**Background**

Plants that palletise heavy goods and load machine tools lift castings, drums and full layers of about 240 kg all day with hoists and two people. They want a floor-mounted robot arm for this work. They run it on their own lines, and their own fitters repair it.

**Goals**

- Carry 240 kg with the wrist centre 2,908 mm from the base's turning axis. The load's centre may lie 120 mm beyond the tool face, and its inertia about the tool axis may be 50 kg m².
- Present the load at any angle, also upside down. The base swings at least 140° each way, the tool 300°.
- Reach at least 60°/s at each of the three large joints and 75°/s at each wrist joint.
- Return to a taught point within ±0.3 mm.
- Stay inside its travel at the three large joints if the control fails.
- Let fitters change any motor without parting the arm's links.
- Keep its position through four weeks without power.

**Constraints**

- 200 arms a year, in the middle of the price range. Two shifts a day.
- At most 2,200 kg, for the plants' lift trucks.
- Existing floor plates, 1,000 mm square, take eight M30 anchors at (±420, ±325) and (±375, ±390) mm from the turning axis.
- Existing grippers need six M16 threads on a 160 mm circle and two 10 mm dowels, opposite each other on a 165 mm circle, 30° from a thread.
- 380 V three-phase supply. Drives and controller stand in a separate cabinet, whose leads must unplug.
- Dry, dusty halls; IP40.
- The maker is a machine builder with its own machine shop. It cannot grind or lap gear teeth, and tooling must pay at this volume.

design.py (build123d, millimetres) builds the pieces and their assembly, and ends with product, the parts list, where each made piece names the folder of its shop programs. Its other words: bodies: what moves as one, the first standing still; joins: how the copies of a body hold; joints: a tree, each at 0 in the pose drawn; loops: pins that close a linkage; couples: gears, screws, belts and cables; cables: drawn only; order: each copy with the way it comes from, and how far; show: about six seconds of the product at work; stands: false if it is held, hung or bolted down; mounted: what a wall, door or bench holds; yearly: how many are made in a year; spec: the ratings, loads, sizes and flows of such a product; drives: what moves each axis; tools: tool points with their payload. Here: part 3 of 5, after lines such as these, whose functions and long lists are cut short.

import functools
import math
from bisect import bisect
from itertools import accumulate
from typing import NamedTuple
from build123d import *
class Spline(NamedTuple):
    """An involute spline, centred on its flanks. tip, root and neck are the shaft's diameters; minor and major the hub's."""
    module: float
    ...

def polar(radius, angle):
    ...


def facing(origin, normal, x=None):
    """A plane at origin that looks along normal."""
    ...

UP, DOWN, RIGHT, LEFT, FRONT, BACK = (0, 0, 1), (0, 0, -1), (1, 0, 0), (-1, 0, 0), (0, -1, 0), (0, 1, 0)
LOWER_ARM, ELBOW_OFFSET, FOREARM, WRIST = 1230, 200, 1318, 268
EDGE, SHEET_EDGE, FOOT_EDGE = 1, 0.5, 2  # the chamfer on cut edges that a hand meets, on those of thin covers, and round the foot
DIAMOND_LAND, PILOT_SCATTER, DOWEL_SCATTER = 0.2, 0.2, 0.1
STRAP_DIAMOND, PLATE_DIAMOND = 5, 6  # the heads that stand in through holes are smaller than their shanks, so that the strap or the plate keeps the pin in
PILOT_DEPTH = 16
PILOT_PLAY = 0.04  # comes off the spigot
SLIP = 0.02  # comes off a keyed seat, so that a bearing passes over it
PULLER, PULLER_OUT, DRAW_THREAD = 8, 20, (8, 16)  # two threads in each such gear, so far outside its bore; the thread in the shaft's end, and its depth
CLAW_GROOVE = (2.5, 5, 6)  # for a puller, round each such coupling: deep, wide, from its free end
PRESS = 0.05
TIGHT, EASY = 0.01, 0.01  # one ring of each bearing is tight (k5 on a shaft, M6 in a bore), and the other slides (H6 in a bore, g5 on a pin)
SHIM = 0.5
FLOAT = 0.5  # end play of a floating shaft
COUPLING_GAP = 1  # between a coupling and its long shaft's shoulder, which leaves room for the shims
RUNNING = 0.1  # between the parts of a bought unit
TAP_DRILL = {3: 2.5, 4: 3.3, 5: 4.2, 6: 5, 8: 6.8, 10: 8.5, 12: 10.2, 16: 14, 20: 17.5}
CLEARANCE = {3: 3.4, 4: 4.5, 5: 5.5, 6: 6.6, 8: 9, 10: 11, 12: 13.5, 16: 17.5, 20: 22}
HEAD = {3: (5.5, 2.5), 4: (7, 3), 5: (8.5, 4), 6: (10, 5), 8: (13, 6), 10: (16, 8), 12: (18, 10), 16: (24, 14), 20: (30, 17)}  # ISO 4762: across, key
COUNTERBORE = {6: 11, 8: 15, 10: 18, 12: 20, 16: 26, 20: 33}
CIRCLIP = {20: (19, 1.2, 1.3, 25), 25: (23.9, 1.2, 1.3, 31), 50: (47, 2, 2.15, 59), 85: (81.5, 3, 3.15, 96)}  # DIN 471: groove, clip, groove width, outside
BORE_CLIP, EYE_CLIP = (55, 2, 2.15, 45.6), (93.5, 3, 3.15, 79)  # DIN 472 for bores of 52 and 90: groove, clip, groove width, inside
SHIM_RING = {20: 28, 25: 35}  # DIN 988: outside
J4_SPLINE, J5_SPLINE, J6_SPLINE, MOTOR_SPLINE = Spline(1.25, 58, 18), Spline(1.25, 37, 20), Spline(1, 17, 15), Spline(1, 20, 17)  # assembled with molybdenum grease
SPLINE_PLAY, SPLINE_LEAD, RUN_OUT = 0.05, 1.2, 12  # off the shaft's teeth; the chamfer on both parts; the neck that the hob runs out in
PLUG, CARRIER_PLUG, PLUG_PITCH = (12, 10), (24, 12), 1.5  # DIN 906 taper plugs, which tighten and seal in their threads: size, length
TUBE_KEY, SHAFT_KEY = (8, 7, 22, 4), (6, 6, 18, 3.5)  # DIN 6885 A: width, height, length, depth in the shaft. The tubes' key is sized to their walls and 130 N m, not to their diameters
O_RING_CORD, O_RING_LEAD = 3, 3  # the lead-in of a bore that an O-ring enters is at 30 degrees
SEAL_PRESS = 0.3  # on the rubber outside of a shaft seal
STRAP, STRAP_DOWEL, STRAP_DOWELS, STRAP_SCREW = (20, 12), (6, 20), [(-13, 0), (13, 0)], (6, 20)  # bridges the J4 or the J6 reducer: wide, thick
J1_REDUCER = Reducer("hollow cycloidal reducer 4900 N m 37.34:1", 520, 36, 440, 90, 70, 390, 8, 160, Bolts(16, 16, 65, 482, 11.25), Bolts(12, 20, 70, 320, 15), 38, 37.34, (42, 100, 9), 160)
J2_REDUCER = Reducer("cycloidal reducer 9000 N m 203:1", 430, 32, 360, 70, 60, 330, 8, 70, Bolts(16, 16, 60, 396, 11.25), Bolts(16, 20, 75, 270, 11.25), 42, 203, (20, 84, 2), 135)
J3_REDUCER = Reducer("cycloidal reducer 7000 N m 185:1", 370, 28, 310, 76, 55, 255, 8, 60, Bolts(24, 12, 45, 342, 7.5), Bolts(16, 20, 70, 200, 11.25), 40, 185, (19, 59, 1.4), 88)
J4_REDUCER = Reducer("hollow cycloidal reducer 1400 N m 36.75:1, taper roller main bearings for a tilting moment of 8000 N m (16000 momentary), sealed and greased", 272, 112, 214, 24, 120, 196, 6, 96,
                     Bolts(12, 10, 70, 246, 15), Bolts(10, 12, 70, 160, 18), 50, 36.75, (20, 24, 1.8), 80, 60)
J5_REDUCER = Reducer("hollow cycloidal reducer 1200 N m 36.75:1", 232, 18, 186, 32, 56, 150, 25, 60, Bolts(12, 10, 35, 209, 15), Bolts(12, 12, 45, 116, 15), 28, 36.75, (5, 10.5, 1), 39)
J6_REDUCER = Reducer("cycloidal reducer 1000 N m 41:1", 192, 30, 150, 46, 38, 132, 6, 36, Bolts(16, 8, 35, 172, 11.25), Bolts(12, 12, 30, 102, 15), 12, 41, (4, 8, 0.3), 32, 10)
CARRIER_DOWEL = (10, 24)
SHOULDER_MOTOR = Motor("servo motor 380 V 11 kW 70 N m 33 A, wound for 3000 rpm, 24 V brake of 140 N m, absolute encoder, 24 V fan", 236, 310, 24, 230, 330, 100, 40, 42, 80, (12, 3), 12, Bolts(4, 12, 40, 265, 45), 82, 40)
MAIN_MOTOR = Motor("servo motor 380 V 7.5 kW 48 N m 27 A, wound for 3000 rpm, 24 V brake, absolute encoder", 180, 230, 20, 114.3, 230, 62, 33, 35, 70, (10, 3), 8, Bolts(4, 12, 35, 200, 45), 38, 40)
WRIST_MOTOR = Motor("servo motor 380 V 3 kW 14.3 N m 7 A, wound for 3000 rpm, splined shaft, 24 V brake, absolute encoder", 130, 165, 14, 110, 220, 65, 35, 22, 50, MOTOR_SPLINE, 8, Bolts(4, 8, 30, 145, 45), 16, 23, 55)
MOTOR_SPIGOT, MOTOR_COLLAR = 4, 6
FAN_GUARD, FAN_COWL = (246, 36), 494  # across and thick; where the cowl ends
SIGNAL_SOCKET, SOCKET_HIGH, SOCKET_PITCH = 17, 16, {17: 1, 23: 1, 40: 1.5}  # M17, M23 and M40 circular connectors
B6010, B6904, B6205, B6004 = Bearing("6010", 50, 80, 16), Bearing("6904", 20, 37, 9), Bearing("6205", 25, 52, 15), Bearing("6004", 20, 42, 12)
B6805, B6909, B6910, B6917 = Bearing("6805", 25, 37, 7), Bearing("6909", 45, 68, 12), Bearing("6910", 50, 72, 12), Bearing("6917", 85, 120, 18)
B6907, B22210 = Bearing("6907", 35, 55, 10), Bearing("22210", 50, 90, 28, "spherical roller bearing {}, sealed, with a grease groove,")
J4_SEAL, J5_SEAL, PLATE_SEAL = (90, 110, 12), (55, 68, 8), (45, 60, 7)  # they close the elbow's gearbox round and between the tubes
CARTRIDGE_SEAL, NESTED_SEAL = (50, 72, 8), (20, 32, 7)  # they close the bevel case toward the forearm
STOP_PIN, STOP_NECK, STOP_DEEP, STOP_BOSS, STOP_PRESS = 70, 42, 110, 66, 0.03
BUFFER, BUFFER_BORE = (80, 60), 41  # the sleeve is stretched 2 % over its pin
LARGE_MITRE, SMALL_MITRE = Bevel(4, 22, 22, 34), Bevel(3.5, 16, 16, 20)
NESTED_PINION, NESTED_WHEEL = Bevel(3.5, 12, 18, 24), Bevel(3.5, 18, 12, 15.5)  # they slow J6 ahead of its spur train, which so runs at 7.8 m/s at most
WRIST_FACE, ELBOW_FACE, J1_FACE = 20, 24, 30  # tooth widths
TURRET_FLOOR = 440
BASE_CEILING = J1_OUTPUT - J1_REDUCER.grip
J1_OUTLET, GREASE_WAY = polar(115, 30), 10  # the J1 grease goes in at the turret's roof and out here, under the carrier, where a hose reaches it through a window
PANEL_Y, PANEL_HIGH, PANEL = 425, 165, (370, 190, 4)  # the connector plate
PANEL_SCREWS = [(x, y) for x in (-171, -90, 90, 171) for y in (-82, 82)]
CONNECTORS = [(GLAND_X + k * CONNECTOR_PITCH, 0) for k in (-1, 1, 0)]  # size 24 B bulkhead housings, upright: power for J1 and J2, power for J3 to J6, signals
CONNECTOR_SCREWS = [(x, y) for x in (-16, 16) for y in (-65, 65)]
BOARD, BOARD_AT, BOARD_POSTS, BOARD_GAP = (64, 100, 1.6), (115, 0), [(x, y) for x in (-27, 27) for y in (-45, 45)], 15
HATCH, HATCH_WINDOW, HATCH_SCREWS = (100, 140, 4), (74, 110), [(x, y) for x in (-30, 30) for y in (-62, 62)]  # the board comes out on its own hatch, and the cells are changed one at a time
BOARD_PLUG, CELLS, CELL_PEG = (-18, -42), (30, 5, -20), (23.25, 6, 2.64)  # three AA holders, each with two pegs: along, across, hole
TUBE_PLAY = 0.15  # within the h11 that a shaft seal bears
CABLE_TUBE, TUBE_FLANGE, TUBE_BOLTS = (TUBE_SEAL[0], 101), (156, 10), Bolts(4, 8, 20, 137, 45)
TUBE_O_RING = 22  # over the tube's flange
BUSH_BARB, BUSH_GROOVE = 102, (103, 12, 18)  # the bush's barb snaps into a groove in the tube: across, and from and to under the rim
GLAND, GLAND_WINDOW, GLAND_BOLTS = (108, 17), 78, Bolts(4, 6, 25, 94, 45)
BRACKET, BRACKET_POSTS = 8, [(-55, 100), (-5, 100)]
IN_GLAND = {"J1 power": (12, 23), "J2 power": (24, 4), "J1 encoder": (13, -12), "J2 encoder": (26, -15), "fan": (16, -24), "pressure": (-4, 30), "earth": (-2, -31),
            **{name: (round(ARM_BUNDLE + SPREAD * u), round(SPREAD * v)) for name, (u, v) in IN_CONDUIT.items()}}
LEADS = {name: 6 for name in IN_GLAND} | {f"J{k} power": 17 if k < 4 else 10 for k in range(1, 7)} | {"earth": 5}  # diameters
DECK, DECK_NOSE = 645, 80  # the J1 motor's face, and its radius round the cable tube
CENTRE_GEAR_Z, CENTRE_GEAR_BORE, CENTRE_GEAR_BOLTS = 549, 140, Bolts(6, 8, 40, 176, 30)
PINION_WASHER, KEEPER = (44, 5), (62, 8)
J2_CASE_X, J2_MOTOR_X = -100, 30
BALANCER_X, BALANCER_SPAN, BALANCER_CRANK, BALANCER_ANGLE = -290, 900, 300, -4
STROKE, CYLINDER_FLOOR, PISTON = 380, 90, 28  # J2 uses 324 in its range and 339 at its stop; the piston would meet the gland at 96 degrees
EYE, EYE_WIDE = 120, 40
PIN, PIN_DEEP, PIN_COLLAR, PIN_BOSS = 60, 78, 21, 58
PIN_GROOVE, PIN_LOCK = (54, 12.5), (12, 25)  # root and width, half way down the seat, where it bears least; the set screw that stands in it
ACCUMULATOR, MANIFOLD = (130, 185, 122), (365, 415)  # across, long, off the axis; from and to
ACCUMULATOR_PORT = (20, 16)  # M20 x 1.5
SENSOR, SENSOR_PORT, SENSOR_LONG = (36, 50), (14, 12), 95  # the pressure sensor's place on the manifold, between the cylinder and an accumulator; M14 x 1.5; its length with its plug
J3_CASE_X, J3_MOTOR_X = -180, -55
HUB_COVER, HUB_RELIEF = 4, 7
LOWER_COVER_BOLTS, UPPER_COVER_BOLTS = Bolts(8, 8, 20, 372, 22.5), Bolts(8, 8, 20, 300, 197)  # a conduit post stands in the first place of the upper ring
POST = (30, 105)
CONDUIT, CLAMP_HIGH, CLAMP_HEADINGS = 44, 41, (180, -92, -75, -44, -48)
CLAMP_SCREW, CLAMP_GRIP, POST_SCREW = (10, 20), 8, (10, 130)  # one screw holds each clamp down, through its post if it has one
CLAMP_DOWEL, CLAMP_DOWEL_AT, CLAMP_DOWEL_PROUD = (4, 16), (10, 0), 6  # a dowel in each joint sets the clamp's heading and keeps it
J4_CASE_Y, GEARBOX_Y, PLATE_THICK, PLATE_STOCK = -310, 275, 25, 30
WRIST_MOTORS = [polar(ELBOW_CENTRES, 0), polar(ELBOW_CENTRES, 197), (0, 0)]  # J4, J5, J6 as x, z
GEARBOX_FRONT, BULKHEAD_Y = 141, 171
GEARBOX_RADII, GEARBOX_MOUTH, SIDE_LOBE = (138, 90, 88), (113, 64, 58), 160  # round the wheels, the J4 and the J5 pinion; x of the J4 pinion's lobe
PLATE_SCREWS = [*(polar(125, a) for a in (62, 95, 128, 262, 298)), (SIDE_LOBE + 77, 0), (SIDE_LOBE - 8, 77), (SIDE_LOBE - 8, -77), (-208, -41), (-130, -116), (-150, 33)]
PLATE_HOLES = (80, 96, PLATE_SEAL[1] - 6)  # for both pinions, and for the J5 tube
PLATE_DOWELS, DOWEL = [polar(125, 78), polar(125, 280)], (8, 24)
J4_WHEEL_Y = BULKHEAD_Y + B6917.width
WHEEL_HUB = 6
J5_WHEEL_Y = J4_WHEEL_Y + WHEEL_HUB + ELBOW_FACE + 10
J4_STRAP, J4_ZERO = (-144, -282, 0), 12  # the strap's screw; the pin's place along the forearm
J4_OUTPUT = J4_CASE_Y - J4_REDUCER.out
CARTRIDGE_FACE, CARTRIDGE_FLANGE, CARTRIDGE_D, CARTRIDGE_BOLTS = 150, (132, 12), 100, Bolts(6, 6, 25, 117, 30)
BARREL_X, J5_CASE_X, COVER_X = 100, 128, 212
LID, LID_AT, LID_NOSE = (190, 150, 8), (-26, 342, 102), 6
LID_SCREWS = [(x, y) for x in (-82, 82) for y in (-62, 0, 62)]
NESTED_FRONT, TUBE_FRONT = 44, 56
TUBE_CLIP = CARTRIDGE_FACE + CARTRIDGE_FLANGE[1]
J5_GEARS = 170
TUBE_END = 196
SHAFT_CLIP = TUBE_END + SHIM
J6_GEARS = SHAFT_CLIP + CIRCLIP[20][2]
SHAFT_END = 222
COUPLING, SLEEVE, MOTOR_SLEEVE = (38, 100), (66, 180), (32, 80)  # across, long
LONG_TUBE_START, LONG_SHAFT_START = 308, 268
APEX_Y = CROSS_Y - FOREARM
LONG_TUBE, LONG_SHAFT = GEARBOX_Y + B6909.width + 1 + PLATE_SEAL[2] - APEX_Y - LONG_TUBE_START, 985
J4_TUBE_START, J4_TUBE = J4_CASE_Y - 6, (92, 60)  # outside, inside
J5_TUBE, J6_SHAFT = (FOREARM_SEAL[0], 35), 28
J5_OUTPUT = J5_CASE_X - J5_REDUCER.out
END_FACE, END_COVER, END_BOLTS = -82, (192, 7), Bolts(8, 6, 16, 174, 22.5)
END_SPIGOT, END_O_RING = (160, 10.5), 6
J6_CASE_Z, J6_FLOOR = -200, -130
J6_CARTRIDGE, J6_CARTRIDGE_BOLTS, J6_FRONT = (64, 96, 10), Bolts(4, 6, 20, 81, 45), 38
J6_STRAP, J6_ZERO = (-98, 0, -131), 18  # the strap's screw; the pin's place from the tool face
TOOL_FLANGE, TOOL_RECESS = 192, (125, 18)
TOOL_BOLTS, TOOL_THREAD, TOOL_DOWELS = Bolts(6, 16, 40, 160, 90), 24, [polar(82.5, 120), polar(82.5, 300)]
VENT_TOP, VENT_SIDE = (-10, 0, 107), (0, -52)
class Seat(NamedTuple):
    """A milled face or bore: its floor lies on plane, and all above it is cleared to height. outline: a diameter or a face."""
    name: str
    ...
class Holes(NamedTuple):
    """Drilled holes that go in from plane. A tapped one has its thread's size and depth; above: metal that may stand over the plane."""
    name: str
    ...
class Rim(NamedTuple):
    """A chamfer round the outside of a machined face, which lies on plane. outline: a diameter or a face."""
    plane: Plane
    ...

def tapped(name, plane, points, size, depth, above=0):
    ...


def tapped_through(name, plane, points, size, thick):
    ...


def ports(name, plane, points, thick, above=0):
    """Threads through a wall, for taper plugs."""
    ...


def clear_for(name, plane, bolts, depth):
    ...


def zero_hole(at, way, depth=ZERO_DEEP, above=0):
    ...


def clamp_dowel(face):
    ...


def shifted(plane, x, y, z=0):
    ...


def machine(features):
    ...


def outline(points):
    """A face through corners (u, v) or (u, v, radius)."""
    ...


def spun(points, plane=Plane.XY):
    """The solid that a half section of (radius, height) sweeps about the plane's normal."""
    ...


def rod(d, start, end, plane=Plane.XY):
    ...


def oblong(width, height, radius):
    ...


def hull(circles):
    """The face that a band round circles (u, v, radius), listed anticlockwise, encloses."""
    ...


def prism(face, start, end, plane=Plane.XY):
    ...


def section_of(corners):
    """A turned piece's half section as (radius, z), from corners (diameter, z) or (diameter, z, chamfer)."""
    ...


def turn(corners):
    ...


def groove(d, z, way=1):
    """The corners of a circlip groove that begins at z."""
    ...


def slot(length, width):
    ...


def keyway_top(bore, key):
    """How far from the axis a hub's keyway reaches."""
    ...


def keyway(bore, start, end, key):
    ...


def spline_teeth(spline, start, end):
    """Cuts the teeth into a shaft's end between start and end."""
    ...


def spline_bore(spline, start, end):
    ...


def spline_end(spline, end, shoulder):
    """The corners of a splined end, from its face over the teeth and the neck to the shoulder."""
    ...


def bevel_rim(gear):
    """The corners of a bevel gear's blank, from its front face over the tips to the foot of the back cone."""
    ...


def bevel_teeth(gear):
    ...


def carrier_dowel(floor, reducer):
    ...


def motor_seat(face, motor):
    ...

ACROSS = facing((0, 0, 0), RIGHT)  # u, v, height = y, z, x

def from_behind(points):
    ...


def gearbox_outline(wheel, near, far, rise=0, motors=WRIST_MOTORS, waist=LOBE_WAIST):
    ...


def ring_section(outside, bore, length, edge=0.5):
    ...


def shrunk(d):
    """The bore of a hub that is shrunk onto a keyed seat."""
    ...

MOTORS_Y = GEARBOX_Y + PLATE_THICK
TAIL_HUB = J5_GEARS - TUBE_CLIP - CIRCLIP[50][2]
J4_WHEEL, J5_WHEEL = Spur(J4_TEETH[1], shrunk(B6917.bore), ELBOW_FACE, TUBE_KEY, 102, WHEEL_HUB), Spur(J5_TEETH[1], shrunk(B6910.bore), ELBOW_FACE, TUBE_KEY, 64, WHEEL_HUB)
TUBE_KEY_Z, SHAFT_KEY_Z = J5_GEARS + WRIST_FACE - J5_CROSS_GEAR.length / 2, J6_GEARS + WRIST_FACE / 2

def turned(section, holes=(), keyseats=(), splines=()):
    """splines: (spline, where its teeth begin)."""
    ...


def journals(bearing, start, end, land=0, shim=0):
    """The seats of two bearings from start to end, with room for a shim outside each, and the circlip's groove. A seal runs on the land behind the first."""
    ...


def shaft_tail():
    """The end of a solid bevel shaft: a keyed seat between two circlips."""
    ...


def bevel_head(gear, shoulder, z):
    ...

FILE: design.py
def tube_tail(bore):
    """The end of a hollow shaft, from its keyed seat round to the bore."""
    d, clip = B6010.bore, J5_GEARS + WRIST_FACE
    return [(d - SLIP, J5_GEARS - TAIL_HUB), (d - SLIP, clip), *groove(d, clip)[1:3], (d - SLIP, clip + CIRCLIP[d][2]), (d - SLIP, TUBE_END, 1), (B6904.outside + EASY, TUBE_END, 0.5), (B6904.outside + EASY, TUBE_END - B6904.width), (bore, TUBE_END - B6904.width)]


J6_CLIP = -J6_FLOOR + J6_CARTRIDGE[2]
J6_SHAFT_END = -J6_CASE_Z - J6_REDUCER.back + 26
NESTED_SEAL_Z, CARTRIDGE_SEAL_Z = NESTED_FRONT + B6904.width + 1 + NESTED_SEAL[2], TUBE_FRONT + B6010.width + 1 + CARTRIDGE_SEAL[2]  # the seals' backs
BEVEL_TUBE_SECTION = [(64, LARGE_MITRE.front), *bevel_rim(LARGE_MITRE), (59, bevel_rim(LARGE_MITRE)[-1][1]), (59, TUBE_FRONT), *journals(B6010, TUBE_FRONT, TUBE_CLIP, CARTRIDGE_SEAL[2]), *tube_tail(28),
                      (28, NESTED_SEAL_Z), (NESTED_SEAL[1], NESTED_SEAL_Z), (NESTED_SEAL[1], NESTED_FRONT + B6904.width, 0.5), (B6904.outside + EASY, NESTED_FRONT + B6904.width), (B6904.outside + EASY, 40, 0.5), (64, 40)]
BEVEL_SHAFT_SECTION, CROSS_SHAFT_SECTION = ([*bevel_head(gear, 25, NESTED_FRONT - SHIM), *journals(B6904, NESTED_FRONT, TUBE_END, NESTED_SEAL[2], SHIM), *shaft_tail()] for gear in (NESTED_PINION, NESTED_WHEEL))

THROUGH_SHAFT_SECTION = [*bevel_head(SMALL_MITRE, 32, J5_OUTPUT - B6205.width - SHIM), (B6205.bore + TIGHT, J5_OUTPUT - B6205.width - SHIM), (B6205.bore + TIGHT, J5_OUTPUT + 3), (24, J5_OUTPUT + 3.5), (24, SHAFT_CLIP - B6904.width),
                         (B6904.bore + TIGHT, SHAFT_CLIP - B6904.width), *journals(B6904, 0, SHAFT_CLIP)[-3:], *shaft_tail()]
J6_NECK = J6_SHAFT_END - J6_SPLINE.length - RUN_OUT
J6_BEVEL_SECTION = [*bevel_head(SMALL_MITRE, 26, J6_FRONT), *journals(B6004, J6_FRONT, J6_CLIP), (B6004.bore - SLIP, J6_CLIP + CIRCLIP[20][2]), (B6004.bore - SLIP, J6_NECK, 0.5), *spline_end(J6_SPLINE, J6_SHAFT_END, J6_NECK)[::-1], (0, J6_SHAFT_END)]
BEVEL_TUBE_KEYS, BEVEL_SHAFT_KEYS, J6_BEVEL_SPLINES = [(B6010.bore, TUBE_KEY_Z, TUBE_KEY)], [(B6904.bore, SHAFT_KEY_Z, SHAFT_KEY)], [(J6_SPLINE, J6_NECK + RUN_OUT)]
BEVEL_SHAFT_HOLES = [tapped("draw screw", Plane.XY.offset(SHAFT_END), [(0, 0)], *DRAW_THREAD)]


def bevel_shaft(section, gear, holes=(), keyseats=(), splines=()):
    """Its thrust is away from the apex in both senses of turning, so it always bears on the bearing behind its head."""
    with BuildPart() as part:
        add(turned(section, holes, keyseats, splines))
        bevel_teeth(gear)  # straight teeth with a full round root, for a ball mill
    return part.part


def make_bevel_tube():
    return bevel_shaft(BEVEL_TUBE_SECTION, LARGE_MITRE, keyseats=BEVEL_TUBE_KEYS)


def make_bevel_shaft():
    return bevel_shaft(BEVEL_SHAFT_SECTION, NESTED_PINION, BEVEL_SHAFT_HOLES, BEVEL_SHAFT_KEYS)


def make_cross_shaft():
    return bevel_shaft(CROSS_SHAFT_SECTION, NESTED_WHEEL, BEVEL_SHAFT_HOLES, BEVEL_SHAFT_KEYS)


def make_through_shaft():
    return bevel_shaft(THROUGH_SHAFT_SECTION, SMALL_MITRE, BEVEL_SHAFT_HOLES, BEVEL_SHAFT_KEYS)


def make_j6_bevel_shaft():
    return bevel_shaft(J6_BEVEL_SECTION, SMALL_MITRE, splines=J6_BEVEL_SPLINES)


def cartridge_section(outside, flange, front, face, back, bearing, seal=None):
    """A flanged sleeve with a bearing seat at each end, and a seal's behind the first."""
    fit, seat, inside, floor = outside - PILOT_PLAY, bearing.outside + EASY, seal[1] - 4 if seal else bearing.outside - 6, front + bearing.width
    step = [(inside, floor + 1 + seal[2]), (seal[1], floor + 1 + seal[2]), (seal[1], floor, 0.5)] if seal else [(inside, floor)]
    return [(seat, front, 0.5), (outside - 3, front, 0.5), (outside - 3, face - 25), (fit, face - 25, 1), (fit, face), (flange, face, 0.5), (flange, back, 1), (seat, back, 0.5),
            (seat, back - bearing.width), (inside, back - bearing.width), *step, (seat, floor)]


CARTRIDGE_SECTION = cartridge_section(CARTRIDGE_D, CARTRIDGE_FLANGE[0] - PILOT_PLAY, TUBE_FRONT, CARTRIDGE_FACE + SHIM, TUBE_CLIP, B6010, CARTRIDGE_SEAL)
CARTRIDGE_HOLES = [clear_for("screws", Plane.XY.offset(TUBE_CLIP), CARTRIDGE_BOLTS, CARTRIDGE_FLANGE[1] + 1)]
J6_CARTRIDGE_SECTION = cartridge_section(*J6_CARTRIDGE[:2], J6_FRONT, SHIM - J6_FLOOR, J6_CLIP, B6004)
J6_CARTRIDGE_HOLES = [clear_for("screws", Plane.XY.offset(J6_CLIP), J6_CARTRIDGE_BOLTS, J6_CARTRIDGE[2] + 1)]


def make_cartridge():
    return turned(CARTRIDGE_SECTION, CARTRIDGE_HOLES)


def make_j6_cartridge():
    return turned(J6_CARTRIDGE_SECTION, J6_CARTRIDGE_HOLES)


def flange_shim(bore, flange, bolts):
    with BuildPart() as part:
        with BuildSketch():
            Circle(flange / 2 - 0.5)
            Circle(bore / 2 + 0.25, mode=Mode.SUBTRACT)
            with Locations(*bolts.points):
                Circle(CLEARANCE[bolts.size] / 2, mode=Mode.SUBTRACT)
        extrude(amount=SHIM)
    return part.part


def make_cartridge_shim():
    return flange_shim(CARTRIDGE_D, CARTRIDGE_FLANGE[0], CARTRIDGE_BOLTS)


def make_j6_cartridge_shim():
    return flange_shim(*J6_CARTRIDGE[:2], J6_CARTRIDGE_BOLTS)


# The long shafts are measured as the elbow housing is: z is the distance behind J3.
J4_TUBE_END, J5_TUBE_START, J6_SHAFT_START = J5_WHEEL_Y, APEX_Y + LONG_TUBE_START, APEX_Y + LONG_SHAFT_START
J5_SHOULDER, J6_SHOULDER = APEX_Y + J5_GEARS - TAIL_HUB + SLEEVE[1] + COUPLING_GAP, APEX_Y + J6_GEARS + COUPLING[1] + COUPLING_GAP
MOTOR_COUPLING_Y = MOTORS_Y - MOTOR_COLLAR - MOTOR_SLEEVE[1]
J4_SHOULDER = J4_TUBE_START + J4_SPLINE.length + RUN_OUT + 9  # this shoulder is high, so the hob needs more room


def wheel_seat(bore, start, end):
    """A keyed wheel's seat from start."""
    clip = start + WHEEL_HUB + ELBOW_FACE
    return [(bore + TIGHT, start), (bore - SLIP, start), (bore - SLIP, clip), *groove(bore, clip)[1:3], (bore - SLIP, clip + CIRCLIP[bore][2]), (bore - SLIP, end, 1)]


J5_SEAL_Y, J5_TUBE_END, J6_LONG_END = J4_TUBE_END - B6910.width - 2 - J5_SEAL[2], J5_TUBE_START + LONG_TUBE, J6_SHAFT_START + LONG_SHAFT
J4_TUBE_SECTION = [(J4_TUBE[1], J4_TUBE_START), *spline_end(J4_SPLINE, J4_TUBE_START, J4_SHOULDER), (J4_TUBE[0], J4_SHOULDER), (J4_TUBE[0], GEARBOX_FRONT), (J4_SEAL[0], GEARBOX_FRONT), (J4_SEAL[0], BULKHEAD_Y, 1),
                   (B6917.bore + TIGHT, BULKHEAD_Y), *wheel_seat(B6917.bore, J4_WHEEL_Y, J4_TUBE_END), (B6910.outside + EASY, J4_TUBE_END, 0.5), (B6910.outside + EASY, J4_TUBE_END - B6910.width),
                   (J5_SEAL[1], J4_TUBE_END - B6910.width, 0.5), (J5_SEAL[1], J5_SEAL_Y), (J4_TUBE[1], J5_SEAL_Y)]
J4_TUBE_KEYS, J4_TUBE_SPLINES = [(B6917.bore, J4_WHEEL_Y + J4_WHEEL.length / 2, TUBE_KEY)], [(J4_SPLINE, J4_TUBE_START)]
J5_TUBE_SECTION = [(B6805.outside + EASY, J5_TUBE_START, 0.5), *spline_end(J5_SPLINE, J5_TUBE_START, J5_SHOULDER), (J5_TUBE[0], J5_SHOULDER, 0.5), (J5_TUBE[0], J5_WHEEL_Y - B6910.width, 1), (B6910.bore + TIGHT, J5_WHEEL_Y - B6910.width),
                   *wheel_seat(B6910.bore, J5_WHEEL_Y, GEARBOX_Y)[:-1], (B6910.bore - SLIP, GEARBOX_Y, 0.5), (B6909.bore + TIGHT, GEARBOX_Y), (B6909.bore + TIGHT, J5_TUBE_END, 1),
                   (J5_TUBE[1], J5_TUBE_END), (J5_TUBE[1], J5_TUBE_START + B6805.width), (B6805.outside + EASY, J5_TUBE_START + B6805.width)]
J5_TUBE_KEYS, J5_TUBE_SPLINES = [(B6910.bore, J5_WHEEL_Y + J5_WHEEL.length / 2, TUBE_KEY)], [(J5_SPLINE, J5_TUBE_START)]
J6_SHAFT_SECTION = [(0, J6_SHAFT_START), *spline_end(J6_SPLINE, J6_SHAFT_START, J6_SHOULDER), (B6805.bore + TIGHT, J6_SHOULDER, 0.5), (B6805.bore + TIGHT, J5_TUBE_START + B6805.width), (J6_SHAFT, J5_TUBE_START + B6805.width),
                    (J6_SHAFT, MOTOR_COUPLING_Y - FLOAT), *spline_end(MOTOR_SPLINE, J6_LONG_END, MOTOR_COUPLING_Y - FLOAT)[::-1], (0, J6_LONG_END)]
J6_SHAFT_SPLINES = [(J6_SPLINE, J6_SHAFT_START), (MOTOR_SPLINE, J6_LONG_END - MOTOR_SPLINE.length)]


def make_j4_tube():
    return turned(J4_TUBE_SECTION, keyseats=J4_TUBE_KEYS, splines=J4_TUBE_SPLINES)


def make_j5_tube():
    return turned(J5_TUBE_SECTION, keyseats=J5_TUBE_KEYS, splines=J5_TUBE_SPLINES)


def make_j6_shaft():
    return turned(J6_SHAFT_SECTION, splines=J6_SHAFT_SPLINES)


class Coupling(NamedTuple):
    """A splined sleeve, with a plain mouth that centres the shaft before the teeth meet. With a key, its first end is shrunk onto a bevel shaft, and it has a groove for a puller's claws."""
    outside: int
    length: int
    spline: Spline
    bore: float = 0
    key: tuple = ()
    seat: int = 0

    @property
    def teeth(self):
        """From and to."""
        return self.seat + 6 if self.key else 0, self.length - RUN_OUT + 1

    @property
    def section(self):
        mouth, (start, end) = math.ceil(self.spline.major + 0.4), self.teeth
        relief = math.ceil(2 * keyway_top(self.bore, self.key)) if self.key else 0  # the keyway runs out in it
        first = [(self.spline.minor, start), (relief, start), (relief, self.seat), (self.bore, self.seat), (self.bore, 0, 0.5)] if self.key else [(self.spline.minor, 0, SPLINE_LEAD)]
        deep, wide, lip = CLAW_GROOVE
        claws = [(self.outside - 2 * deep * sunk, self.length - lip - wide * back) for sunk, back in ((0, 1), (1, 1), (1, 0), (0, 0)) if self.key]
        return [(self.outside, 0, 0.5), *claws, (self.outside, self.length, 0.5), (mouth, self.length, 1), (mouth, end), (self.spline.minor, end - (mouth - self.spline.minor) / 2), *first]


def coupling(sleeve):
    with BuildPart() as part:
        turn(sleeve.section)
        spline_bore(sleeve.spline, sleeve.teeth[0] - 1, sleeve.teeth[1] + 1)
        if sleeve.key:
            keyway(sleeve.bore, -1, sleeve.seat + 1, sleeve.key)
    return part.part


TUBE_COUPLING, SHAFT_COUPLING = Coupling(*SLEEVE, J5_SPLINE, shrunk(B6010.bore), TUBE_KEY, 28), Coupling(*COUPLING, J6_SPLINE, shrunk(B6904.bore), SHAFT_KEY, 22)
MOTOR_COUPLING = Coupling(*MOTOR_SLEEVE, MOTOR_SPLINE)


def make_tube_coupling():
    return coupling(TUBE_COUPLING)


def make_shaft_coupling():
    return coupling(SHAFT_COUPLING)


def make_motor_coupling():
    return coupling(MOTOR_COUPLING)


PINION_WASHER_SECTION, KEEPER_SECTION = ring_section(PINION_WASHER[0], CLEARANCE[8], PINION_WASHER[1]), ring_section(KEEPER[0], CLEARANCE[16], KEEPER[1])


def make_pinion_washer():
    return turned(PINION_WASHER_SECTION)


def make_pin_keeper():
    return turned(KEEPER_SECTION)


PIN_END = PIN_COLLAR + B22210.width - 0.2  # the keeper clamps the bearing's inner ring
PIN_NECK = [(d, (side * PIN_GROOVE[1] - PIN_DEEP) / 2) for d, side in ((PIN + PRESS, -1), (PIN_GROOVE[0], -1), (PIN_GROOVE[0], 1), (PIN + PRESS, 1))]
BALANCER_PIN_SECTION = [(0, -PIN_DEEP), (PIN + PRESS, -PIN_DEEP, 1.5), *PIN_NECK, (PIN + PRESS, 0), (PIN + 10, 0), (PIN + 10, 8), (KEEPER[0], 12), (KEEPER[0], PIN_COLLAR),
                        (B22210.bore - EASY, PIN_COLLAR), (B22210.bore - EASY, PIN_END, 1), (0, PIN_END)]
BALANCER_PIN_HOLES = [tapped("keeper screw", Plane.XY.offset(PIN_END), [(0, 0)], 16, 26)]


def make_balancer_pin():
    return turned(BALANCER_PIN_SECTION, BALANCER_PIN_HOLES)


STOP_PIN_SECTION = [(0, -STOP_DEEP), (STOP_PIN + STOP_PRESS, -STOP_DEEP, 2), (STOP_PIN + STOP_PRESS, 0, 0.5), (STOP_NECK, 0, 3), (STOP_NECK, BUFFER[1], 2), (0, BUFFER[1])]
STOP_PIN_HOLES = [tapped("puller", Plane.XY.offset(BUFFER[1]), [(0, 0)], 16, 24)]


def make_stop_pin():
    return turned(STOP_PIN_SECTION, STOP_PIN_HOLES)


def piston_groove(bore, land, middle):
    """The corners of the groove for an O-ring that seals in a bore: it is squeezed by a quarter."""
    return [(land, middle - 2), (bore - 4.6, middle - 2), (bore - 4.6, middle + 2), (land, middle + 2)]


CABLE_TUBE_TOP = DECK + 18 - BASE_CEILING
BUSH_SEAT = [(CABLE_TUBE[1], BUSH_GROOVE[1]), (BUSH_GROOVE[0], BUSH_GROOVE[1]), (BUSH_GROOVE[0], BUSH_GROOVE[2]), (CABLE_TUBE[1], BUSH_GROOVE[2])]
CABLE_TUBE_SECTION = [(CABLE_TUBE[1], -TUBE_FLANGE[1], 2), (TUBE_FLANGE[0], -TUBE_FLANGE[1], 1), (TUBE_FLANGE[0], 0), (CABLE_TUBE[0] - TUBE_PLAY, 0), *piston_groove(CABLE_TUBE[0], CABLE_TUBE[0] - TUBE_PLAY, TUBE_O_RING),
                      (CABLE_TUBE[0] - TUBE_PLAY, CABLE_TUBE_TOP, 2), (CABLE_TUBE[1], CABLE_TUBE_TOP, 2), *((d, CABLE_TUBE_TOP - deep) for d, deep in BUSH_SEAT), *((d, deep - TUBE_FLANGE[1]) for d, deep in BUSH_SEAT[::-1])]
CABLE_TUBE_HOLES = [clear_for("screws", facing((0, 0, -TUBE_FLANGE[1]), DOWN), TUBE_BOLTS, TUBE_FLANGE[1] + 1)]


def make_cable_tube():
    return turned(CABLE_TUBE_SECTION, CABLE_TUBE_HOLES)


POST_SECTION = [(CLEARANCE[POST_SCREW[0]], 0), (POST[0], 0, 0.5), (POST[0], POST[1], 0.5), (CLEARANCE[POST_SCREW[0]], POST[1])]
POST_HOLES = [clamp_dowel(facing((0, 0, 0), DOWN)), clamp_dowel(Plane.XY.offset(POST[1]))]


def make_conduit_post():
    return turned(POST_SECTION, POST_HOLES)


END_COVER_SECTION = [(0, -END_SPIGOT[1]), (END_SPIGOT[0] - 0.1, -END_SPIGOT[1], 0.8), *piston_groove(END_SPIGOT[0], END_SPIGOT[0] - 0.1, -END_O_RING), (END_SPIGOT[0] - 0.1, 0),
                     (END_COVER[0], 0), (END_COVER[0], END_COVER[1], 2), (0, END_COVER[1])]
END_COVER_HOLES = [clear_for("screws", Plane.XY.offset(END_COVER[1]), END_BOLTS, END_COVER[1] + 1), tapped_through("grease nipple and vent", Plane.XY.offset(END_COVER[1]), [(0, 0), VENT_SIDE], 10, END_COVER[1] + END_SPIGOT[1])]


def make_end_cover():
    return turned(END_COVER_SECTION, END_COVER_HOLES)


FLANGE_FLOOR = WRIST + J6_CASE_Z - J6_REDUCER.out  # from the tool face to the carrier
FLANGE_BACK = FLANGE_FLOOR + J6_REDUCER.recess
TOOL_FLANGE_SECTION = [(0, TOOL_RECESS[1]), (TOOL_RECESS[0], TOOL_RECESS[1]), (TOOL_RECESS[0], 0, 1), (TOOL_FLANGE, 0, 1), (TOOL_FLANGE, FLANGE_BACK, 1), (J6_REDUCER.carrier, FLANGE_BACK, 1), (J6_REDUCER.carrier, FLANGE_FLOOR), (0, FLANGE_FLOOR)]
TOOL_FACE = facing((0, 0, 0), DOWN)
TOOL_FLANGE_HOLES = [clear_for("carrier screws", TOOL_FACE, J6_REDUCER.out_bolts, FLANGE_FLOOR + 1), Holes("tool threads", TOOL_FACE, TOOL_BOLTS.points, TAP_DRILL[16], FLANGE_BACK + 1, 16, TOOL_THREAD),
                     Holes("tool dowels", TOOL_FACE, TOOL_DOWELS, 10, 20, reamed=True), carrier_dowel(Plane.XY.offset(FLANGE_FLOOR), J6_REDUCER), zero_hole((-TOOL_FLANGE / 2, 0, J6_ZERO), LEFT)]


def make_tool_flange():
    return turned(TOOL_FLANGE_SECTION, TOOL_FLANGE_HOLES)


# Plates

def plate(face, thickness, features):
    with BuildPart() as part:
        extrude(face, thickness, dir=UP)
        machine(features)
    return part.part


def motor_plate_outline():
    return gearbox_outline(*GEARBOX_RADII, motors=from_behind(WRIST_MOTORS))


def motor_plate_features():
    top = Plane.XY.offset(PLATE_THICK)
    features = [Seat("counterbore", shifted(top, x, y, -9), COUNTERBORE[8], 9) for x, y in from_behind(PLATE_SCREWS)]
    for (x, y), d in zip(from_behind(WRIST_MOTORS), PLATE_HOLES):
        features += [motor_seat(shifted(top, x, y), WRIST_MOTOR)[0], Seat("shaft hole", shifted(top, x, y, -PLATE_THICK - 0.5), d, PLATE_THICK - MOTOR_SPIGOT - 1.5)]
    features += [Seat("bearing seat", facing((0, 0, B6909.width + FLOAT), DOWN), B6909.outside + EASY, B6909.width + FLOAT, 0.5), Seat("seal seat", facing((0, 0, B6909.width + FLOAT + PLATE_SEAL[2]), DOWN), PLATE_SEAL[1], PLATE_SEAL[2], 0.5)]
    motor_screws = [(x + u, y + v) for x, y in from_behind(WRIST_MOTORS) for u, v in WRIST_MOTOR.bolts.points]
    return features + [tapped("motor screws", top, motor_screws, 8, 18), Holes("plate screws", top, from_behind(PLATE_SCREWS), CLEARANCE[8], PLATE_THICK + 1),
                       *(Holes("dowels", top, [at], d, PLATE_THICK + 1, reamed=True) for at, d in zip(from_behind(PLATE_DOWELS), (DOWEL[0], PLATE_DIAMOND)))]


def make_motor_plate():
    """Both faces are milled: one seals the gearbox, and the other squares the motors to their gears."""
    with BuildPart() as part:
        extrude(motor_plate_outline(), PLATE_THICK, dir=UP)
        chamfer(part.edges().filter_by(Plane.XY), EDGE)
        machine(motor_plate_features())
    return part.part


LOWER_COVER, UPPER_COVER = (LOWER_COVER_BOLTS.circle + 28, LOWER_COVER_BOLTS, False), (UPPER_COVER_BOLTS.circle + 32, UPPER_COVER_BOLTS, True)  # across, screws, whether a post stands on it


def hub_cover_blank(outside, bolts, post):
    with BuildPart() as part:
        with BuildSketch():
            Circle(outside / 2)
            with Locations(*bolts.points):
                Circle(CLEARANCE[bolts.size] / 2, mode=Mode.SUBTRACT)
            if post:
                with Locations(Pos(*bolts.points[0]) * Rot(0, 0, CLAMP_HEADINGS[2])):
                    add(hull([(0, 0, CLEARANCE[POST_SCREW[0]] / 2), (*CLAMP_DOWEL_AT, CLEARANCE[CLAMP_DOWEL[0]] / 2)]), mode=Mode.SUBTRACT)  # for the post's screw and dowel
        extrude(amount=HUB_COVER)
    return part.part


def hub_cover_rim(cover):
    return [Rim(Plane.XY.offset(HUB_COVER), cover[0], SHEET_EDGE)]


def hub_cover(cover):
    with BuildPart() as part:
        add(hub_cover_blank(*cover))
        machine(hub_cover_rim(cover))
    return part.part


def make_lower_hub_cover():
    return hub_cover(LOWER_COVER)


def make_upper_hub_cover():
    return hub_cover(UPPER_COVER)


LID_PORT = [ports("filling port", Plane.XY.offset(LID[2]), [(0, 0)], LID[2])]


def lid_blank():
    with BuildPart() as part:
        with BuildSketch():
            with Locations((0, -LID_NOSE / 2)):
                RectangleRounded(LID[0], LID[1] + LID_NOSE, 16)
            with Locations(*LID_SCREWS):
                Circle(CLEARANCE[6] / 2, mode=Mode.SUBTRACT)
        extrude(amount=LID[2])
    return part.part


def make_bevel_lid():
    with BuildPart() as part:
        add(lid_blank())
        machine(LID_PORT)
    return part.part


BRACKET_THREADS = [tapped_through("gland screws", Plane.XY.offset(BRACKET), GLAND_BOLTS.points, GLAND_BOLTS.size, BRACKET)]


def bracket_blank():
    with BuildPart() as part:
        with BuildSketch():
            add(hull([(0, 0, GLAND[0] / 2 + 2), *((x, y, POST[0] / 2 + 3) for x, y in BRACKET_POSTS[::-1])]))
            Circle(GLAND_WINDOW / 2, mode=Mode.SUBTRACT)
            with Locations(*BRACKET_POSTS):
                Circle(CLEARANCE[POST_SCREW[0]] / 2, mode=Mode.SUBTRACT)
        extrude(amount=BRACKET, dir=UP)
    return part.part


def make_harness_bracket():
    """Holds the turret's gland over the cable tube."""
    with BuildPart() as part:
        add(bracket_blank())
        machine(BRACKET_THREADS)
    return part.part


PANEL_THREADS = [tapped_through("connector screws", Plane.XY.offset(PANEL[2]), [(x + u, y + v) for x, y in CONNECTORS for u, v in CONNECTOR_SCREWS], 4, PANEL[2]),
                 tapped_through("hatch screws", shifted(Plane.XY, *BOARD_AT, PANEL[2]), HATCH_SCREWS, 4, PANEL[2])]
PANEL_RIM = [Rim(Plane.XY.offset(PANEL[2]), oblong(*PANEL[:2], 10), SHEET_EDGE)]


def panel_blank():
    with BuildPart() as part:
        with BuildSketch():
            RectangleRounded(*PANEL[:2], 10)
            with Locations(*CONNECTORS):
                RectangleRounded(35, 112, 3, mode=Mode.SUBTRACT)  # size 24 B cut-outs
            with Locations(*PANEL_SCREWS):
                Circle(CLEARANCE[6] / 2, mode=Mode.SUBTRACT)
            with Locations(BOARD_AT):
                RectangleRounded(*HATCH_WINDOW, 4, mode=Mode.SUBTRACT)
        extrude(amount=PANEL[2])
    return part.part


def make_connector_plate():
    with BuildPart() as part:
        add(panel_blank())
        machine(PANEL_THREADS + PANEL_RIM)
    return part.part


def make_battery_hatch():
    with BuildPart() as part:
        with BuildSketch():
            RectangleRounded(*HATCH[:2], 7)
            with Locations(*HATCH_SCREWS):
                Circle(CLEARANCE[4] / 2, mode=Mode.SUBTRACT)
            with Locations(*BOARD_POSTS):
                Circle(CLEARANCE[3] / 2, mode=Mode.SUBTRACT)
        extrude(amount=HATCH[2])
    return part.part


J4_REACH, J6_REACH = J4_STRAP[1] - J4_OUTPUT + J4_ZERO, J6_STRAP[2] + WRIST - J6_ZERO  # from a strap's screw to its pin


def strap_outline(reach):
    return hull([(*STRAP_DOWELS[0], STRAP[0] / 2), (reach, 0, STRAP[0] / 2)])


def strap_holes(reach):
    top, through = Plane.XY.offset(STRAP[1]), STRAP[1] + 2
    return [Holes("screw", top, [(0, 0)], CLEARANCE[STRAP_SCREW[0]], through), *(Holes("dowels", top, [at], d, through, reamed=True) for at, d in zip(STRAP_DOWELS, (STRAP_DIAMOND, STRAP_DOWEL[0]))), zero_hole((reach, 0, STRAP[1]), UP, through)]


def make_j4_zero_strap():
    return plate(strap_outline(J4_REACH), STRAP[1], strap_holes(J4_REACH))


def make_j6_zero_strap():
    return plate(strap_outline(J6_REACH), STRAP[1], strap_holes(J6_REACH))


def make_battery_board():
    """The back-up cells of the six absolute encoders."""
    with BuildPart() as part:
        with BuildSketch():
            Rectangle(*BOARD[:2])
            with Locations(*BOARD_POSTS):
                Circle(1.6, mode=Mode.SUBTRACT)
            with Locations(*((side * CELL_PEG[0], y - side * CELL_PEG[1]) for y in CELLS for side in (1, -1))):
                Circle(CELL_PEG[2] / 2, mode=Mode.SUBTRACT)
        extrude(amount=BOARD[2])
    return part.part


# Bought parts

@functools.cache
def cap_screw(size, length):
    head, key = HEAD[size]
    with BuildPart() as part:
        turn([(0, -length), (size, -length, 0.6), (size, 0), (head, 0), (head, size, size / 12), (0, size)])
        with BuildSketch(Plane.XY.offset(size)):
            RegularPolygon(key / 2, 6, major_radius=False)
        extrude(amount=-0.55 * size, mode=Mode.SUBTRACT)
    return part.part


@functools.cache
def set_screw(size, length):
    with BuildPart() as part:
        turn([(0, -length), (size, -length, 0.6), (size, 0), (0, 0)])
        with BuildSketch():
            RegularPolygon(size / 4, 6, major_radius=False)
        extrude(amount=-0.39 * length, mode=Mode.SUBTRACT)
    return part.part


def shim_ring(d):
    return turned([(d + 0.05, 0), (SHIM_RING[d], 0), (SHIM_RING[d], SHIM), (d + 0.05, SHIM)])


def dowel(d, length):
    return turned([(0, 0), (d, 0, 0.8), (d, length, 0.8), (0, length)])


def diamond_pin(d, length, hole, scatter):
    """Its lower half is the pressed shank. Its head is relieved to two lands, which face along y, and is so much under size that it enters a hole which lies off by scatter along x."""
    head, waist = hole - 2 * DIAMOND_LAND * scatter, 0.4 * hole
    tip = waist * math.sqrt(1 - DIAMOND_LAND ** 2) * head / (2 * waist - DIAMOND_LAND * head)
    with BuildPart() as part:
        turn([(0, length / 2), (head, length / 2), (head, length, 0.8), (0, length)])
        extrude(outline([(waist, 0), (0, tip), (-waist, 0), (0, -tip)]), length, dir=UP, mode=Mode.INTERSECT)
        turn([(0, 0), (d + TIGHT, 0, 0.8), (d + TIGHT, length / 2), (0, length / 2)])
    return part.part


def washer(bore, outside, thick):
    return turned([(bore, 0), (outside, 0), (outside, thick), (bore, thick)])


@functools.cache
def bearing_ring(bearing, outer):
    """The outer ring with its balls and shields, or the inner ring."""
    d, w = (lambda f: bearing.bore + f * (bearing.outside - bearing.bore)), bearing.width
    race = lambda play: [(d(0.32) + play, 0.3 * w + play / 2), (d(0.2) + play, 0.3 * w + play / 2), (d(0.2) + play, 0.7 * w - play / 2), (d(0.32) + play, 0.7 * w - play / 2)]
    if outer:
        return turned([(d(0.32) + 0.04, 0.5), (d(0.7), 0.5), (d(0.7), 0), (d(1), 0, 0.3), (d(1), w, 0.3), (d(0.7), w), (d(0.7), w - 0.5), (d(0.32) + 0.04, w - 0.5), *race(0.04)[::-1]])
    return turned([(d(0), 0, 0.3), (d(0.32), 0), *race(0), (d(0.32), w), (d(0), w, 0.3)])


def open_ring(outside, inside, thick):
    with BuildPart() as part:
        with BuildSketch():
            Circle(outside / 2)
            Circle(inside / 2, mode=Mode.SUBTRACT)
            with Locations((-outside / 2, 0)):
                Rectangle(outside, inside / 8, mode=Mode.SUBTRACT)
        extrude(amount=thick)
    return part.part


def circlip(d):
    root, thick, _, outside = CIRCLIP[d]
    return open_ring(outside, root, thick)


@functools.cache
def parallel_key(key):
    return prism(slot(key[2], key[0]), 0, key[1], Plane((0, 0, 0), UP, RIGHT))


@functools.cache
def o_ring(bore):
    return Solid.make_torus((bore + O_RING_CORD) / 2, O_RING_CORD / 2)


def lip_seal(shaft, outside, width):
    return turned([(shaft + 5, 0), (outside + SEAL_PRESS, 0, 0.5), (outside + SEAL_PRESS, width), (outside - 4, width), (outside - 4, 2), (shaft + 7, 2), (shaft + 4, width - 1), (shaft - 0.6, width - 3)])


def o_ring_bore(pilot):
    return round(pilot + 4)


def o_ring_groove(pilot, way):
    """The corners of a face groove round a pilot, going outward."""
    d = o_ring_bore(pilot)
    return [(d - 1, 0), (d - 1, 2.3 * way), (d + 7, 2.3 * way), (d + 7, 0)]


def carrier_outline(r, play):
    tail = min(r.carrier, r.pilot - 24) + play
    return [(tail, -r.back), (tail, 4 - play / 2), (r.carrier + 10 + play, 4 - play / 2), (r.carrier + 10 + play, r.flange - 4 + play / 2), (r.carrier + play, r.flange - 4 + play / 2)]


def input_outline(r, play):
    """Where carrier and input meet."""
    return [(r.shaft + play, -r.back), (r.shaft + play, 4 - r.back - play / 2), (r.shaft + 8 + play, 4 - r.back - play / 2), (r.shaft + 8 + play, 12 - r.back + play / 2), (r.shaft + play, 12 - r.back + play / 2), (r.shaft + play, INPUT_END[r] + play / 2)]


MOTOR_BEHIND = {J2_REDUCER: (SHOULDER_MOTOR, J2_CASE_X - J2_MOTOR_X), J3_REDUCER: (MAIN_MOTOR, J3_CASE_X - J3_MOTOR_X)}
INPUT_END = {J1_REDUCER: 20, J4_REDUCER: 40, J5_REDUCER: 10, J6_REDUCER: 0, **{r: z + motor.reach + 20 for r, (motor, z) in MOTOR_BEHIND.items()}}
THROUGH = {J1_REDUCER: CABLE_TUBE[0] + 11, J2_REDUCER: CARRIER_PLUG[0], J3_REDUCER: CARRIER_PLUG[0], J4_REDUCER: J4_TUBE[1] + 2, J5_REDUCER: 42, J6_REDUCER: 0}

def reducer_case(r):
    nose = r.out - r.recess - 3
    front = [(r.outside, r.flange, 1.5), *([(r.carrier + 16, r.flange), (r.carrier + 16, nose, 1), (r.carrier + RUNNING, nose)] if nose > r.flange + 2 else [(r.carrier + RUNNING, r.flange)])]
    top = Plane.XY.offset(r.flange)
    with BuildPart() as part:
        turn([(r.pilot - 12, -r.back), (r.pilot - 12, -PILOT_DEPTH), (r.pilot - PILOT_PLAY, -PILOT_DEPTH, 1), (r.pilot - PILOT_PLAY, 0), *o_ring_groove(r.pilot, 1), (r.outside, 0, 1), *front, *carrier_outline(r, RUNNING)[::-1]])
        machine([clear_for("screws", top, r.case_bolts, r.flange + 1), *(Seat("counterbore", shifted(top, x, y, -r.sunk), COUNTERBORE[r.case_bolts.size], r.sunk + 1) for x, y in r.case_bolts.points if r.sunk)])
    return part.part


def carrier_threads(r):
    """The carrier's tapped holes as (size, x, y, z, depth, pitch); the J4 carrier's screws pass through it. The head of a motor's end bolt passes the plug's thread."""
    ring = [(r.out_bolts.size, x, y, r.out, r.grip - r.out_bolts.length - 4, None) for x, y in r.out_bolts.points if r is not J4_REDUCER]
    return ring + [(CARRIER_PLUG[0], 0, 0, r.out, -20, PLUG_PITCH)] * (r in MOTOR_BEHIND)


def reducer_carrier(r):
    with BuildPart() as part:
        turn([*carrier_outline(r, 0)[:-1], (r.carrier - PILOT_PLAY, r.flange - 4), (r.carrier - PILOT_PLAY, r.out, 1), (THROUGH[r], r.out), (THROUGH[r], INPUT_END[r] + RUNNING / 2), *input_outline(r, RUNNING)[::-1]])
        for x, y in r.out_bolts.points:
            at = shifted(Plane.XY, x, y, r.out)
            holes = [rod(CLEARANCE[12], 0, -r.grip, at), rod(COUNTERBORE[12], -r.grip, -r.out - r.back, at)] if r is J4_REDUCER else [rod(r.out_bolts.size, 0, r.grip - r.out_bolts.length - 4, at)]
            add(holes, mode=Mode.SUBTRACT)
        add(rod(CARRIER_DOWEL[0], 0, -CARRIER_DOWEL[1] / 2, shifted(Plane.XY, r.dowel, 0, r.out)), mode=Mode.SUBTRACT)
        if r is J1_REDUCER:  # the way between its crank shafts, down which the grease drains
            add(rod(GREASE_WAY, -r.back, r.out, shifted(Plane.XY, J1_OUTLET[0], -J1_OUTLET[1])), mode=Mode.SUBTRACT)
    return part.part


def reducer_input(r):
    """The input gear that comes with the reducer, with the end that its drive takes."""
    inner, end = input_outline(r, 0), INPUT_END[r]
    with BuildPart() as part:
        if r is J1_REDUCER:
            seat, bore = TURRET_FLOOR - CENTRE_GEAR_Z, THROUGH[r]
            turn([(bore, seat - 10), (CENTRE_GEAR_BORE - PILOT_PLAY, seat - 10, 1), (CENTRE_GEAR_BORE - PILOT_PLAY, seat), (196, seat), (196, seat + 16), (r.shaft, seat + 16), *inner[1:], (bore, end)])
            add([rod(8, seat, seat + 14, shifted(Plane.XY, x, y)) for x, y in CENTRE_GEAR_BOLTS.points], mode=Mode.SUBTRACT)
        elif r in MOTOR_BEHIND:
            motor, z = MOTOR_BEHIND[r]
            turn([(motor.shaft, z + MOTOR_COLLAR + FLOAT, 0.5), (r.shaft, z + MOTOR_COLLAR + FLOAT, 1), *inner[1:], (CLEARANCE[motor.end_thread], end), (CLEARANCE[motor.end_thread], z + motor.reach), (motor.shaft, z + motor.reach)])
            keyway(motor.shaft, z, z + motor.reach, motor.key)
        elif r is J5_REDUCER:
            tail = [(c[0], J5_CASE_X - c[1], *c[2:]) for c in tube_tail(32)]
            turn([*tail[::-1], (r.shaft, tail[0][1]), *inner[1:], (tail[-1][0], end)])
            add(parallel_key(TUBE_KEY).moved(Pos(B6010.bore / 2 - TUBE_KEY[3], 0, J5_CASE_X - TUBE_KEY_Z)))
        else:
            spline, bore = (J4_SPLINE, THROUGH[r]) if r is J4_REDUCER else (J6_SPLINE, 0)
            turn([(spline.minor, -r.back, SPLINE_LEAD), *inner, (bore, end), (bore, 32 - r.back), (spline.minor, 32 - r.back)])
            spline_bore(spline, -r.back - 1, 32 - r.back)
    return part.part


def motor_outline(motor, less=0):
    """A square whose corners are scalloped for the screws."""
    a, n = motor.side / 2 - less, motor.bolts.points[0][0] - HEAD[motor.bolts.size][0] / 2 - 2
    quarter = [(a, -n, 5), (a, n, 5), (n, n, 9)]
    return outline([(u * c - v * s, u * s + v * c, r) for c, s in ((1, 0), (0, 1), (-1, 0), (0, -1)) for u, v, r in quarter])


def rotor_outline(motor, play):
    front, back, core = -motor.flange - 14, 24 - motor.frame, motor.side * 0.5
    return [(0, back - 14 - play / 2), (motor.shaft + play, back - 14 - play / 2), (motor.shaft + play, back - play / 2), (core + play, back - play / 2), (core + play, front + play / 2), (motor.shaft + 6 + play, front + play / 2)]


def sockets(motor):
    """The power and the encoder socket, both on the frame's +y side."""
    return [Plane((0, motor.side / 2 + motor.box + 4, z - motor.frame), (0, 0, 1), BACK) for z in (84, 24)]


FAN_SOCKET = Plane((0, SHOULDER_MOTOR.side / 2 + 4, 40 - FAN_COWL), (0, 0, 1), BACK)


def add_socket(at, d):
    add([prism(oblong(d + 9, d + 9, 3), -6, 0, at), rod(d, 0, SOCKET_HIGH, at)])


@functools.cache
def motor_frame(motor):
    with BuildPart() as part:
        add(prism(oblong(*[max(motor.side, motor.pilot + 20)] * 2, 5), -motor.flange, 0).intersect(rod(motor.corner, 1, -motor.flange - 1)))
        add([prism(motor_outline(motor), -motor.frame, -motor.flange), spun(section_of([(0, 0), (motor.pilot - PILOT_PLAY, 0), (motor.pilot - PILOT_PLAY, MOTOR_SPIGOT, 0.5), (0, MOTOR_SPIGOT)]))])
        for z in (-motor.flange - 26, 112 - motor.frame):  # the seams of the end shields
            add(prism(oblong(2 * motor.side, 2 * motor.side, 5), z, z + 2).cut(prism(motor_outline(motor, 1.5), z - 1, z + 3).fuse(rod(motor.side * 0.98 - 4, z - 1, z + 3))), mode=Mode.SUBTRACT)
        for at, d in zip(sockets(motor), (motor.socket, SIGNAL_SOCKET)):
            add_socket(at, d)
        if motor.box:
            add(prism(oblong(76, 104, 8), -1, motor.box, facing((0, motor.side / 2, 54 - motor.frame), BACK)))
        if motor is SHOULDER_MOTOR:  # the terminal box, on top
            add(prism(oblong(100, 150, 12), -FAN_COWL + 14, -motor.flange - 40, shifted(Plane.XY, motor.side / 2 + 30, 0)).cut(prism(oblong(motor.side + 0.2, 400, 1), -FAN_COWL, -motor.frame)))
            add(prism(oblong(62, 84, 4), 0, 2, facing((0, -motor.side / 2, -130), FRONT)))  # the rating plate
        add([spun(section_of([*rotor_outline(motor, RUNNING), (motor.shaft + 6 + RUNNING, 10), (0, 10)])), spun(section_of(o_ring_groove(motor.pilot, -1)))], mode=Mode.SUBTRACT)
        machine([clear_for("screws", Plane.XY, motor.bolts, motor.flange + 0.5)])
    return part.part


@functools.cache
def motor_rotor(motor):
    d = motor.key.tip if isinstance(motor.key, Spline) else motor.shaft - SLIP
    with BuildPart() as part:
        turn([*rotor_outline(motor, 0), (motor.shaft + 6, MOTOR_COLLAR), (d, MOTOR_COLLAR), (d, motor.reach, 1), (motor.end_thread, motor.reach), (motor.end_thread, motor.reach - 26), (0, motor.reach - 26)])
        if isinstance(motor.key, Spline):
            spline_teeth(motor.key, MOTOR_COLLAR, motor.reach + 1)
        else:
            add(prism(slot(motor.reach - 16, motor.key[0]), d / 2 - 2, motor.shaft / 2 + motor.key[1], Plane((0, 0, motor.reach / 2 + 3), UP, RIGHT)))  # DIN 6885 key
    return part.part


@functools.cache
def motor_brake(motor):
    """Behind the frame. Under a fan cowl it is round."""
    start = -motor.frame - motor.brake
    return rod(motor.side * 0.8, start, -motor.frame) if motor is SHOULDER_MOTOR else prism(motor_outline(motor, 2), start, -motor.frame)


@functools.cache
def motor_encoder(motor):
    front = -motor.frame - motor.brake
    return spun([(0, front), (0.42 * min(motor.side, 180), front), (0.39 * min(motor.side, 180), front - motor.encoder, 10), (0, front - motor.encoder)])


def fan_cowl():
    with BuildPart() as part:
        add(prism(motor_outline(SHOULDER_MOTOR), -FAN_COWL, -SHOULDER_MOTOR.frame))
        add([rod(SHOULDER_MOTOR.side * 0.88, 12 - FAN_COWL, 0), rod(140, -FAN_COWL, 0)], mode=Mode.SUBTRACT)
        add_socket(FAN_SOCKET, SIGNAL_SOCKET)
    return part.part


def fan_guard():
    (d, thick), start = FAN_GUARD, -FAN_COWL
    with BuildPart() as part:
        add(spun([(70, start), (d / 2, start), (d / 2, start - thick, 12), (66, start - thick), (60, start - thick + 10), (0, start - thick + 10), (0, start - thick + 16), (70, start - thick + 16)]))
        with BuildSketch(Plane.XY.offset(start - thick)):
            with PolarLocations(38, 12):
                SlotOverall(34, 8)
        extrude(amount=thick, mode=Mode.SUBTRACT)
    return part.part


def plug_outlet(d):
    return max(30, d + 5), 0, 22 + d / 2


@functools.cache
def angle_plug(d):
    """A keyed right-angle plug: it screws on from z = 0, and its lead leaves along +x."""
    with BuildPart() as part:
        turn([(d, 3), (d + 6, 3, 1), (d + 6, 20, 1), (d + 2, 20), (d + 2, 24 + d, 4), (0, 24 + d), (0, SOCKET_HIGH), (d, SOCKET_HIGH)])
        add(rod(d - 2, 0, plug_outlet(d)[0], Plane((0, 0, plug_outlet(d)[2]), BACK, RIGHT)))
    return part.part


EYE_NIPPLES = [facing((0, *polar(EYE / 2 + 2, angle)), (0, *polar(1, angle))) for angle in (-135, -140)]  # on the cylinder's eye and on the rod's


def add_eye(nipple):
    """An eye about x for a spherical roller bearing, with a lip, a circlip groove and a grease way."""
    half, ring, bore = EYE_WIDE / 2, B22210.width / 2, B22210.outside - TIGHT
    add(spun(section_of([(bore, -half, 1), (EYE, -half, 1), (EYE, half, 1), (bore - 8, half), (bore - 8, ring), (bore, ring), (bore, -ring), (EYE_CLIP[0], -ring), (EYE_CLIP[0], -ring - EYE_CLIP[2]), (bore, -ring - EYE_CLIP[2])]), ACROSS))
    add(rod(20, -6, 0, nipple))
    add([rod(10, -10, 0, nipple), rod(4, -20, 0, nipple)], mode=Mode.SUBTRACT)


def balancer_cylinder():
    """From the rear pivot along z, with the manifold that carries the accumulators."""
    gland = CYLINDER_FLOOR + PISTON + 2 + STROKE
    with BuildPart() as part:
        add_eye(EYE_NIPPLES[0])
        add(prism(oblong(EYE_WIDE - 4, 64, 8), EYE / 2 - 10, CYLINDER_FLOOR - 12))
        turn([(0, CYLINDER_FLOOR - 14), (92, CYLINDER_FLOOR - 14, 4), (92, gland + 20, 4), (45.1, gland + 20), (45.1, gland), (70.1, gland), (70.1, CYLINDER_FLOOR), (0, CYLINDER_FLOOR)])
        add(prism(oblong(100, 2 * ACCUMULATOR[2] + 60, 14), *MANIFOLD).cut(rod(80, 0, 500)))
        add([rod(ACCUMULATOR_PORT[0], 0, ACCUMULATOR_PORT[1] + 4, shifted(Plane.XY, 0, y, MANIFOLD[0])) for y in (ACCUMULATOR[2], -ACCUMULATOR[2])], mode=Mode.SUBTRACT)
        add(rod(SENSOR_PORT[0], 0, SENSOR_PORT[1] + 4, shifted(Plane.XY, *SENSOR, MANIFOLD[0])), mode=Mode.SUBTRACT)
    return part.part


def balancer_rod():
    """From its eye back along -z, to the piston."""
    back = BALANCER_CRANK - BALANCER_SPAN + CYLINDER_FLOOR + 4
    with BuildPart() as part:
        turn([(0, back), (70, back, 1), (70, back + PISTON, 1), (45, back + PISTON), (45, 10 - EYE / 2, 3), (0, 10 - EYE / 2)])
        add_eye(EYE_NIPPLES[1])
    return part.part


def accumulator():
    r, long = ACCUMULATOR[0] / 2, ACCUMULATOR[1]
    port, deep = ACCUMULATOR_PORT
    return spun([(0, deep), (port / 2, deep), (port / 2, 0), (20, 0), (20, -18), (r, -36, 45), (r, 22 - long, 50), (14, 10 - long), (14, -long), (0, -long)])


def pressure_sensor():
    """With its plug. It bears on z = 0 and screws in along +z."""
    port, deep = SENSOR_PORT
    return turned([(0, -SENSOR_LONG), (15, -SENSOR_LONG, 1), (15, -58), (20, -58, 1), (20, 0), (port, 0), (port, deep, 1), (0, deep)])


def stop_buffer():
    """Stretched over its pin."""
    return turned([(BUFFER_BORE, 0, 4), (BUFFER[0], 0, 1), (BUFFER[0], BUFFER[1], 4), (BUFFER_BORE, BUFFER[1], 1)])


def split_gland():
    """Its halves close round the leads, plugs and all, each lead in a rubber grommet."""
    with BuildPart() as part:
        turn([(0, 0), (GLAND[0], 0, 1), (GLAND[0], GLAND[1], 1), (0, GLAND[1])])
        machine([clear_for("screws", Plane.XY.offset(GLAND[1]), GLAND_BOLTS, GLAND[1] + 1), *(Holes(name, Plane.XY.offset(GLAND[1]), [at], LEADS[name] + 0.2, GLAND[1] + 1) for name, at in IN_GLAND.items())])
    return part.part
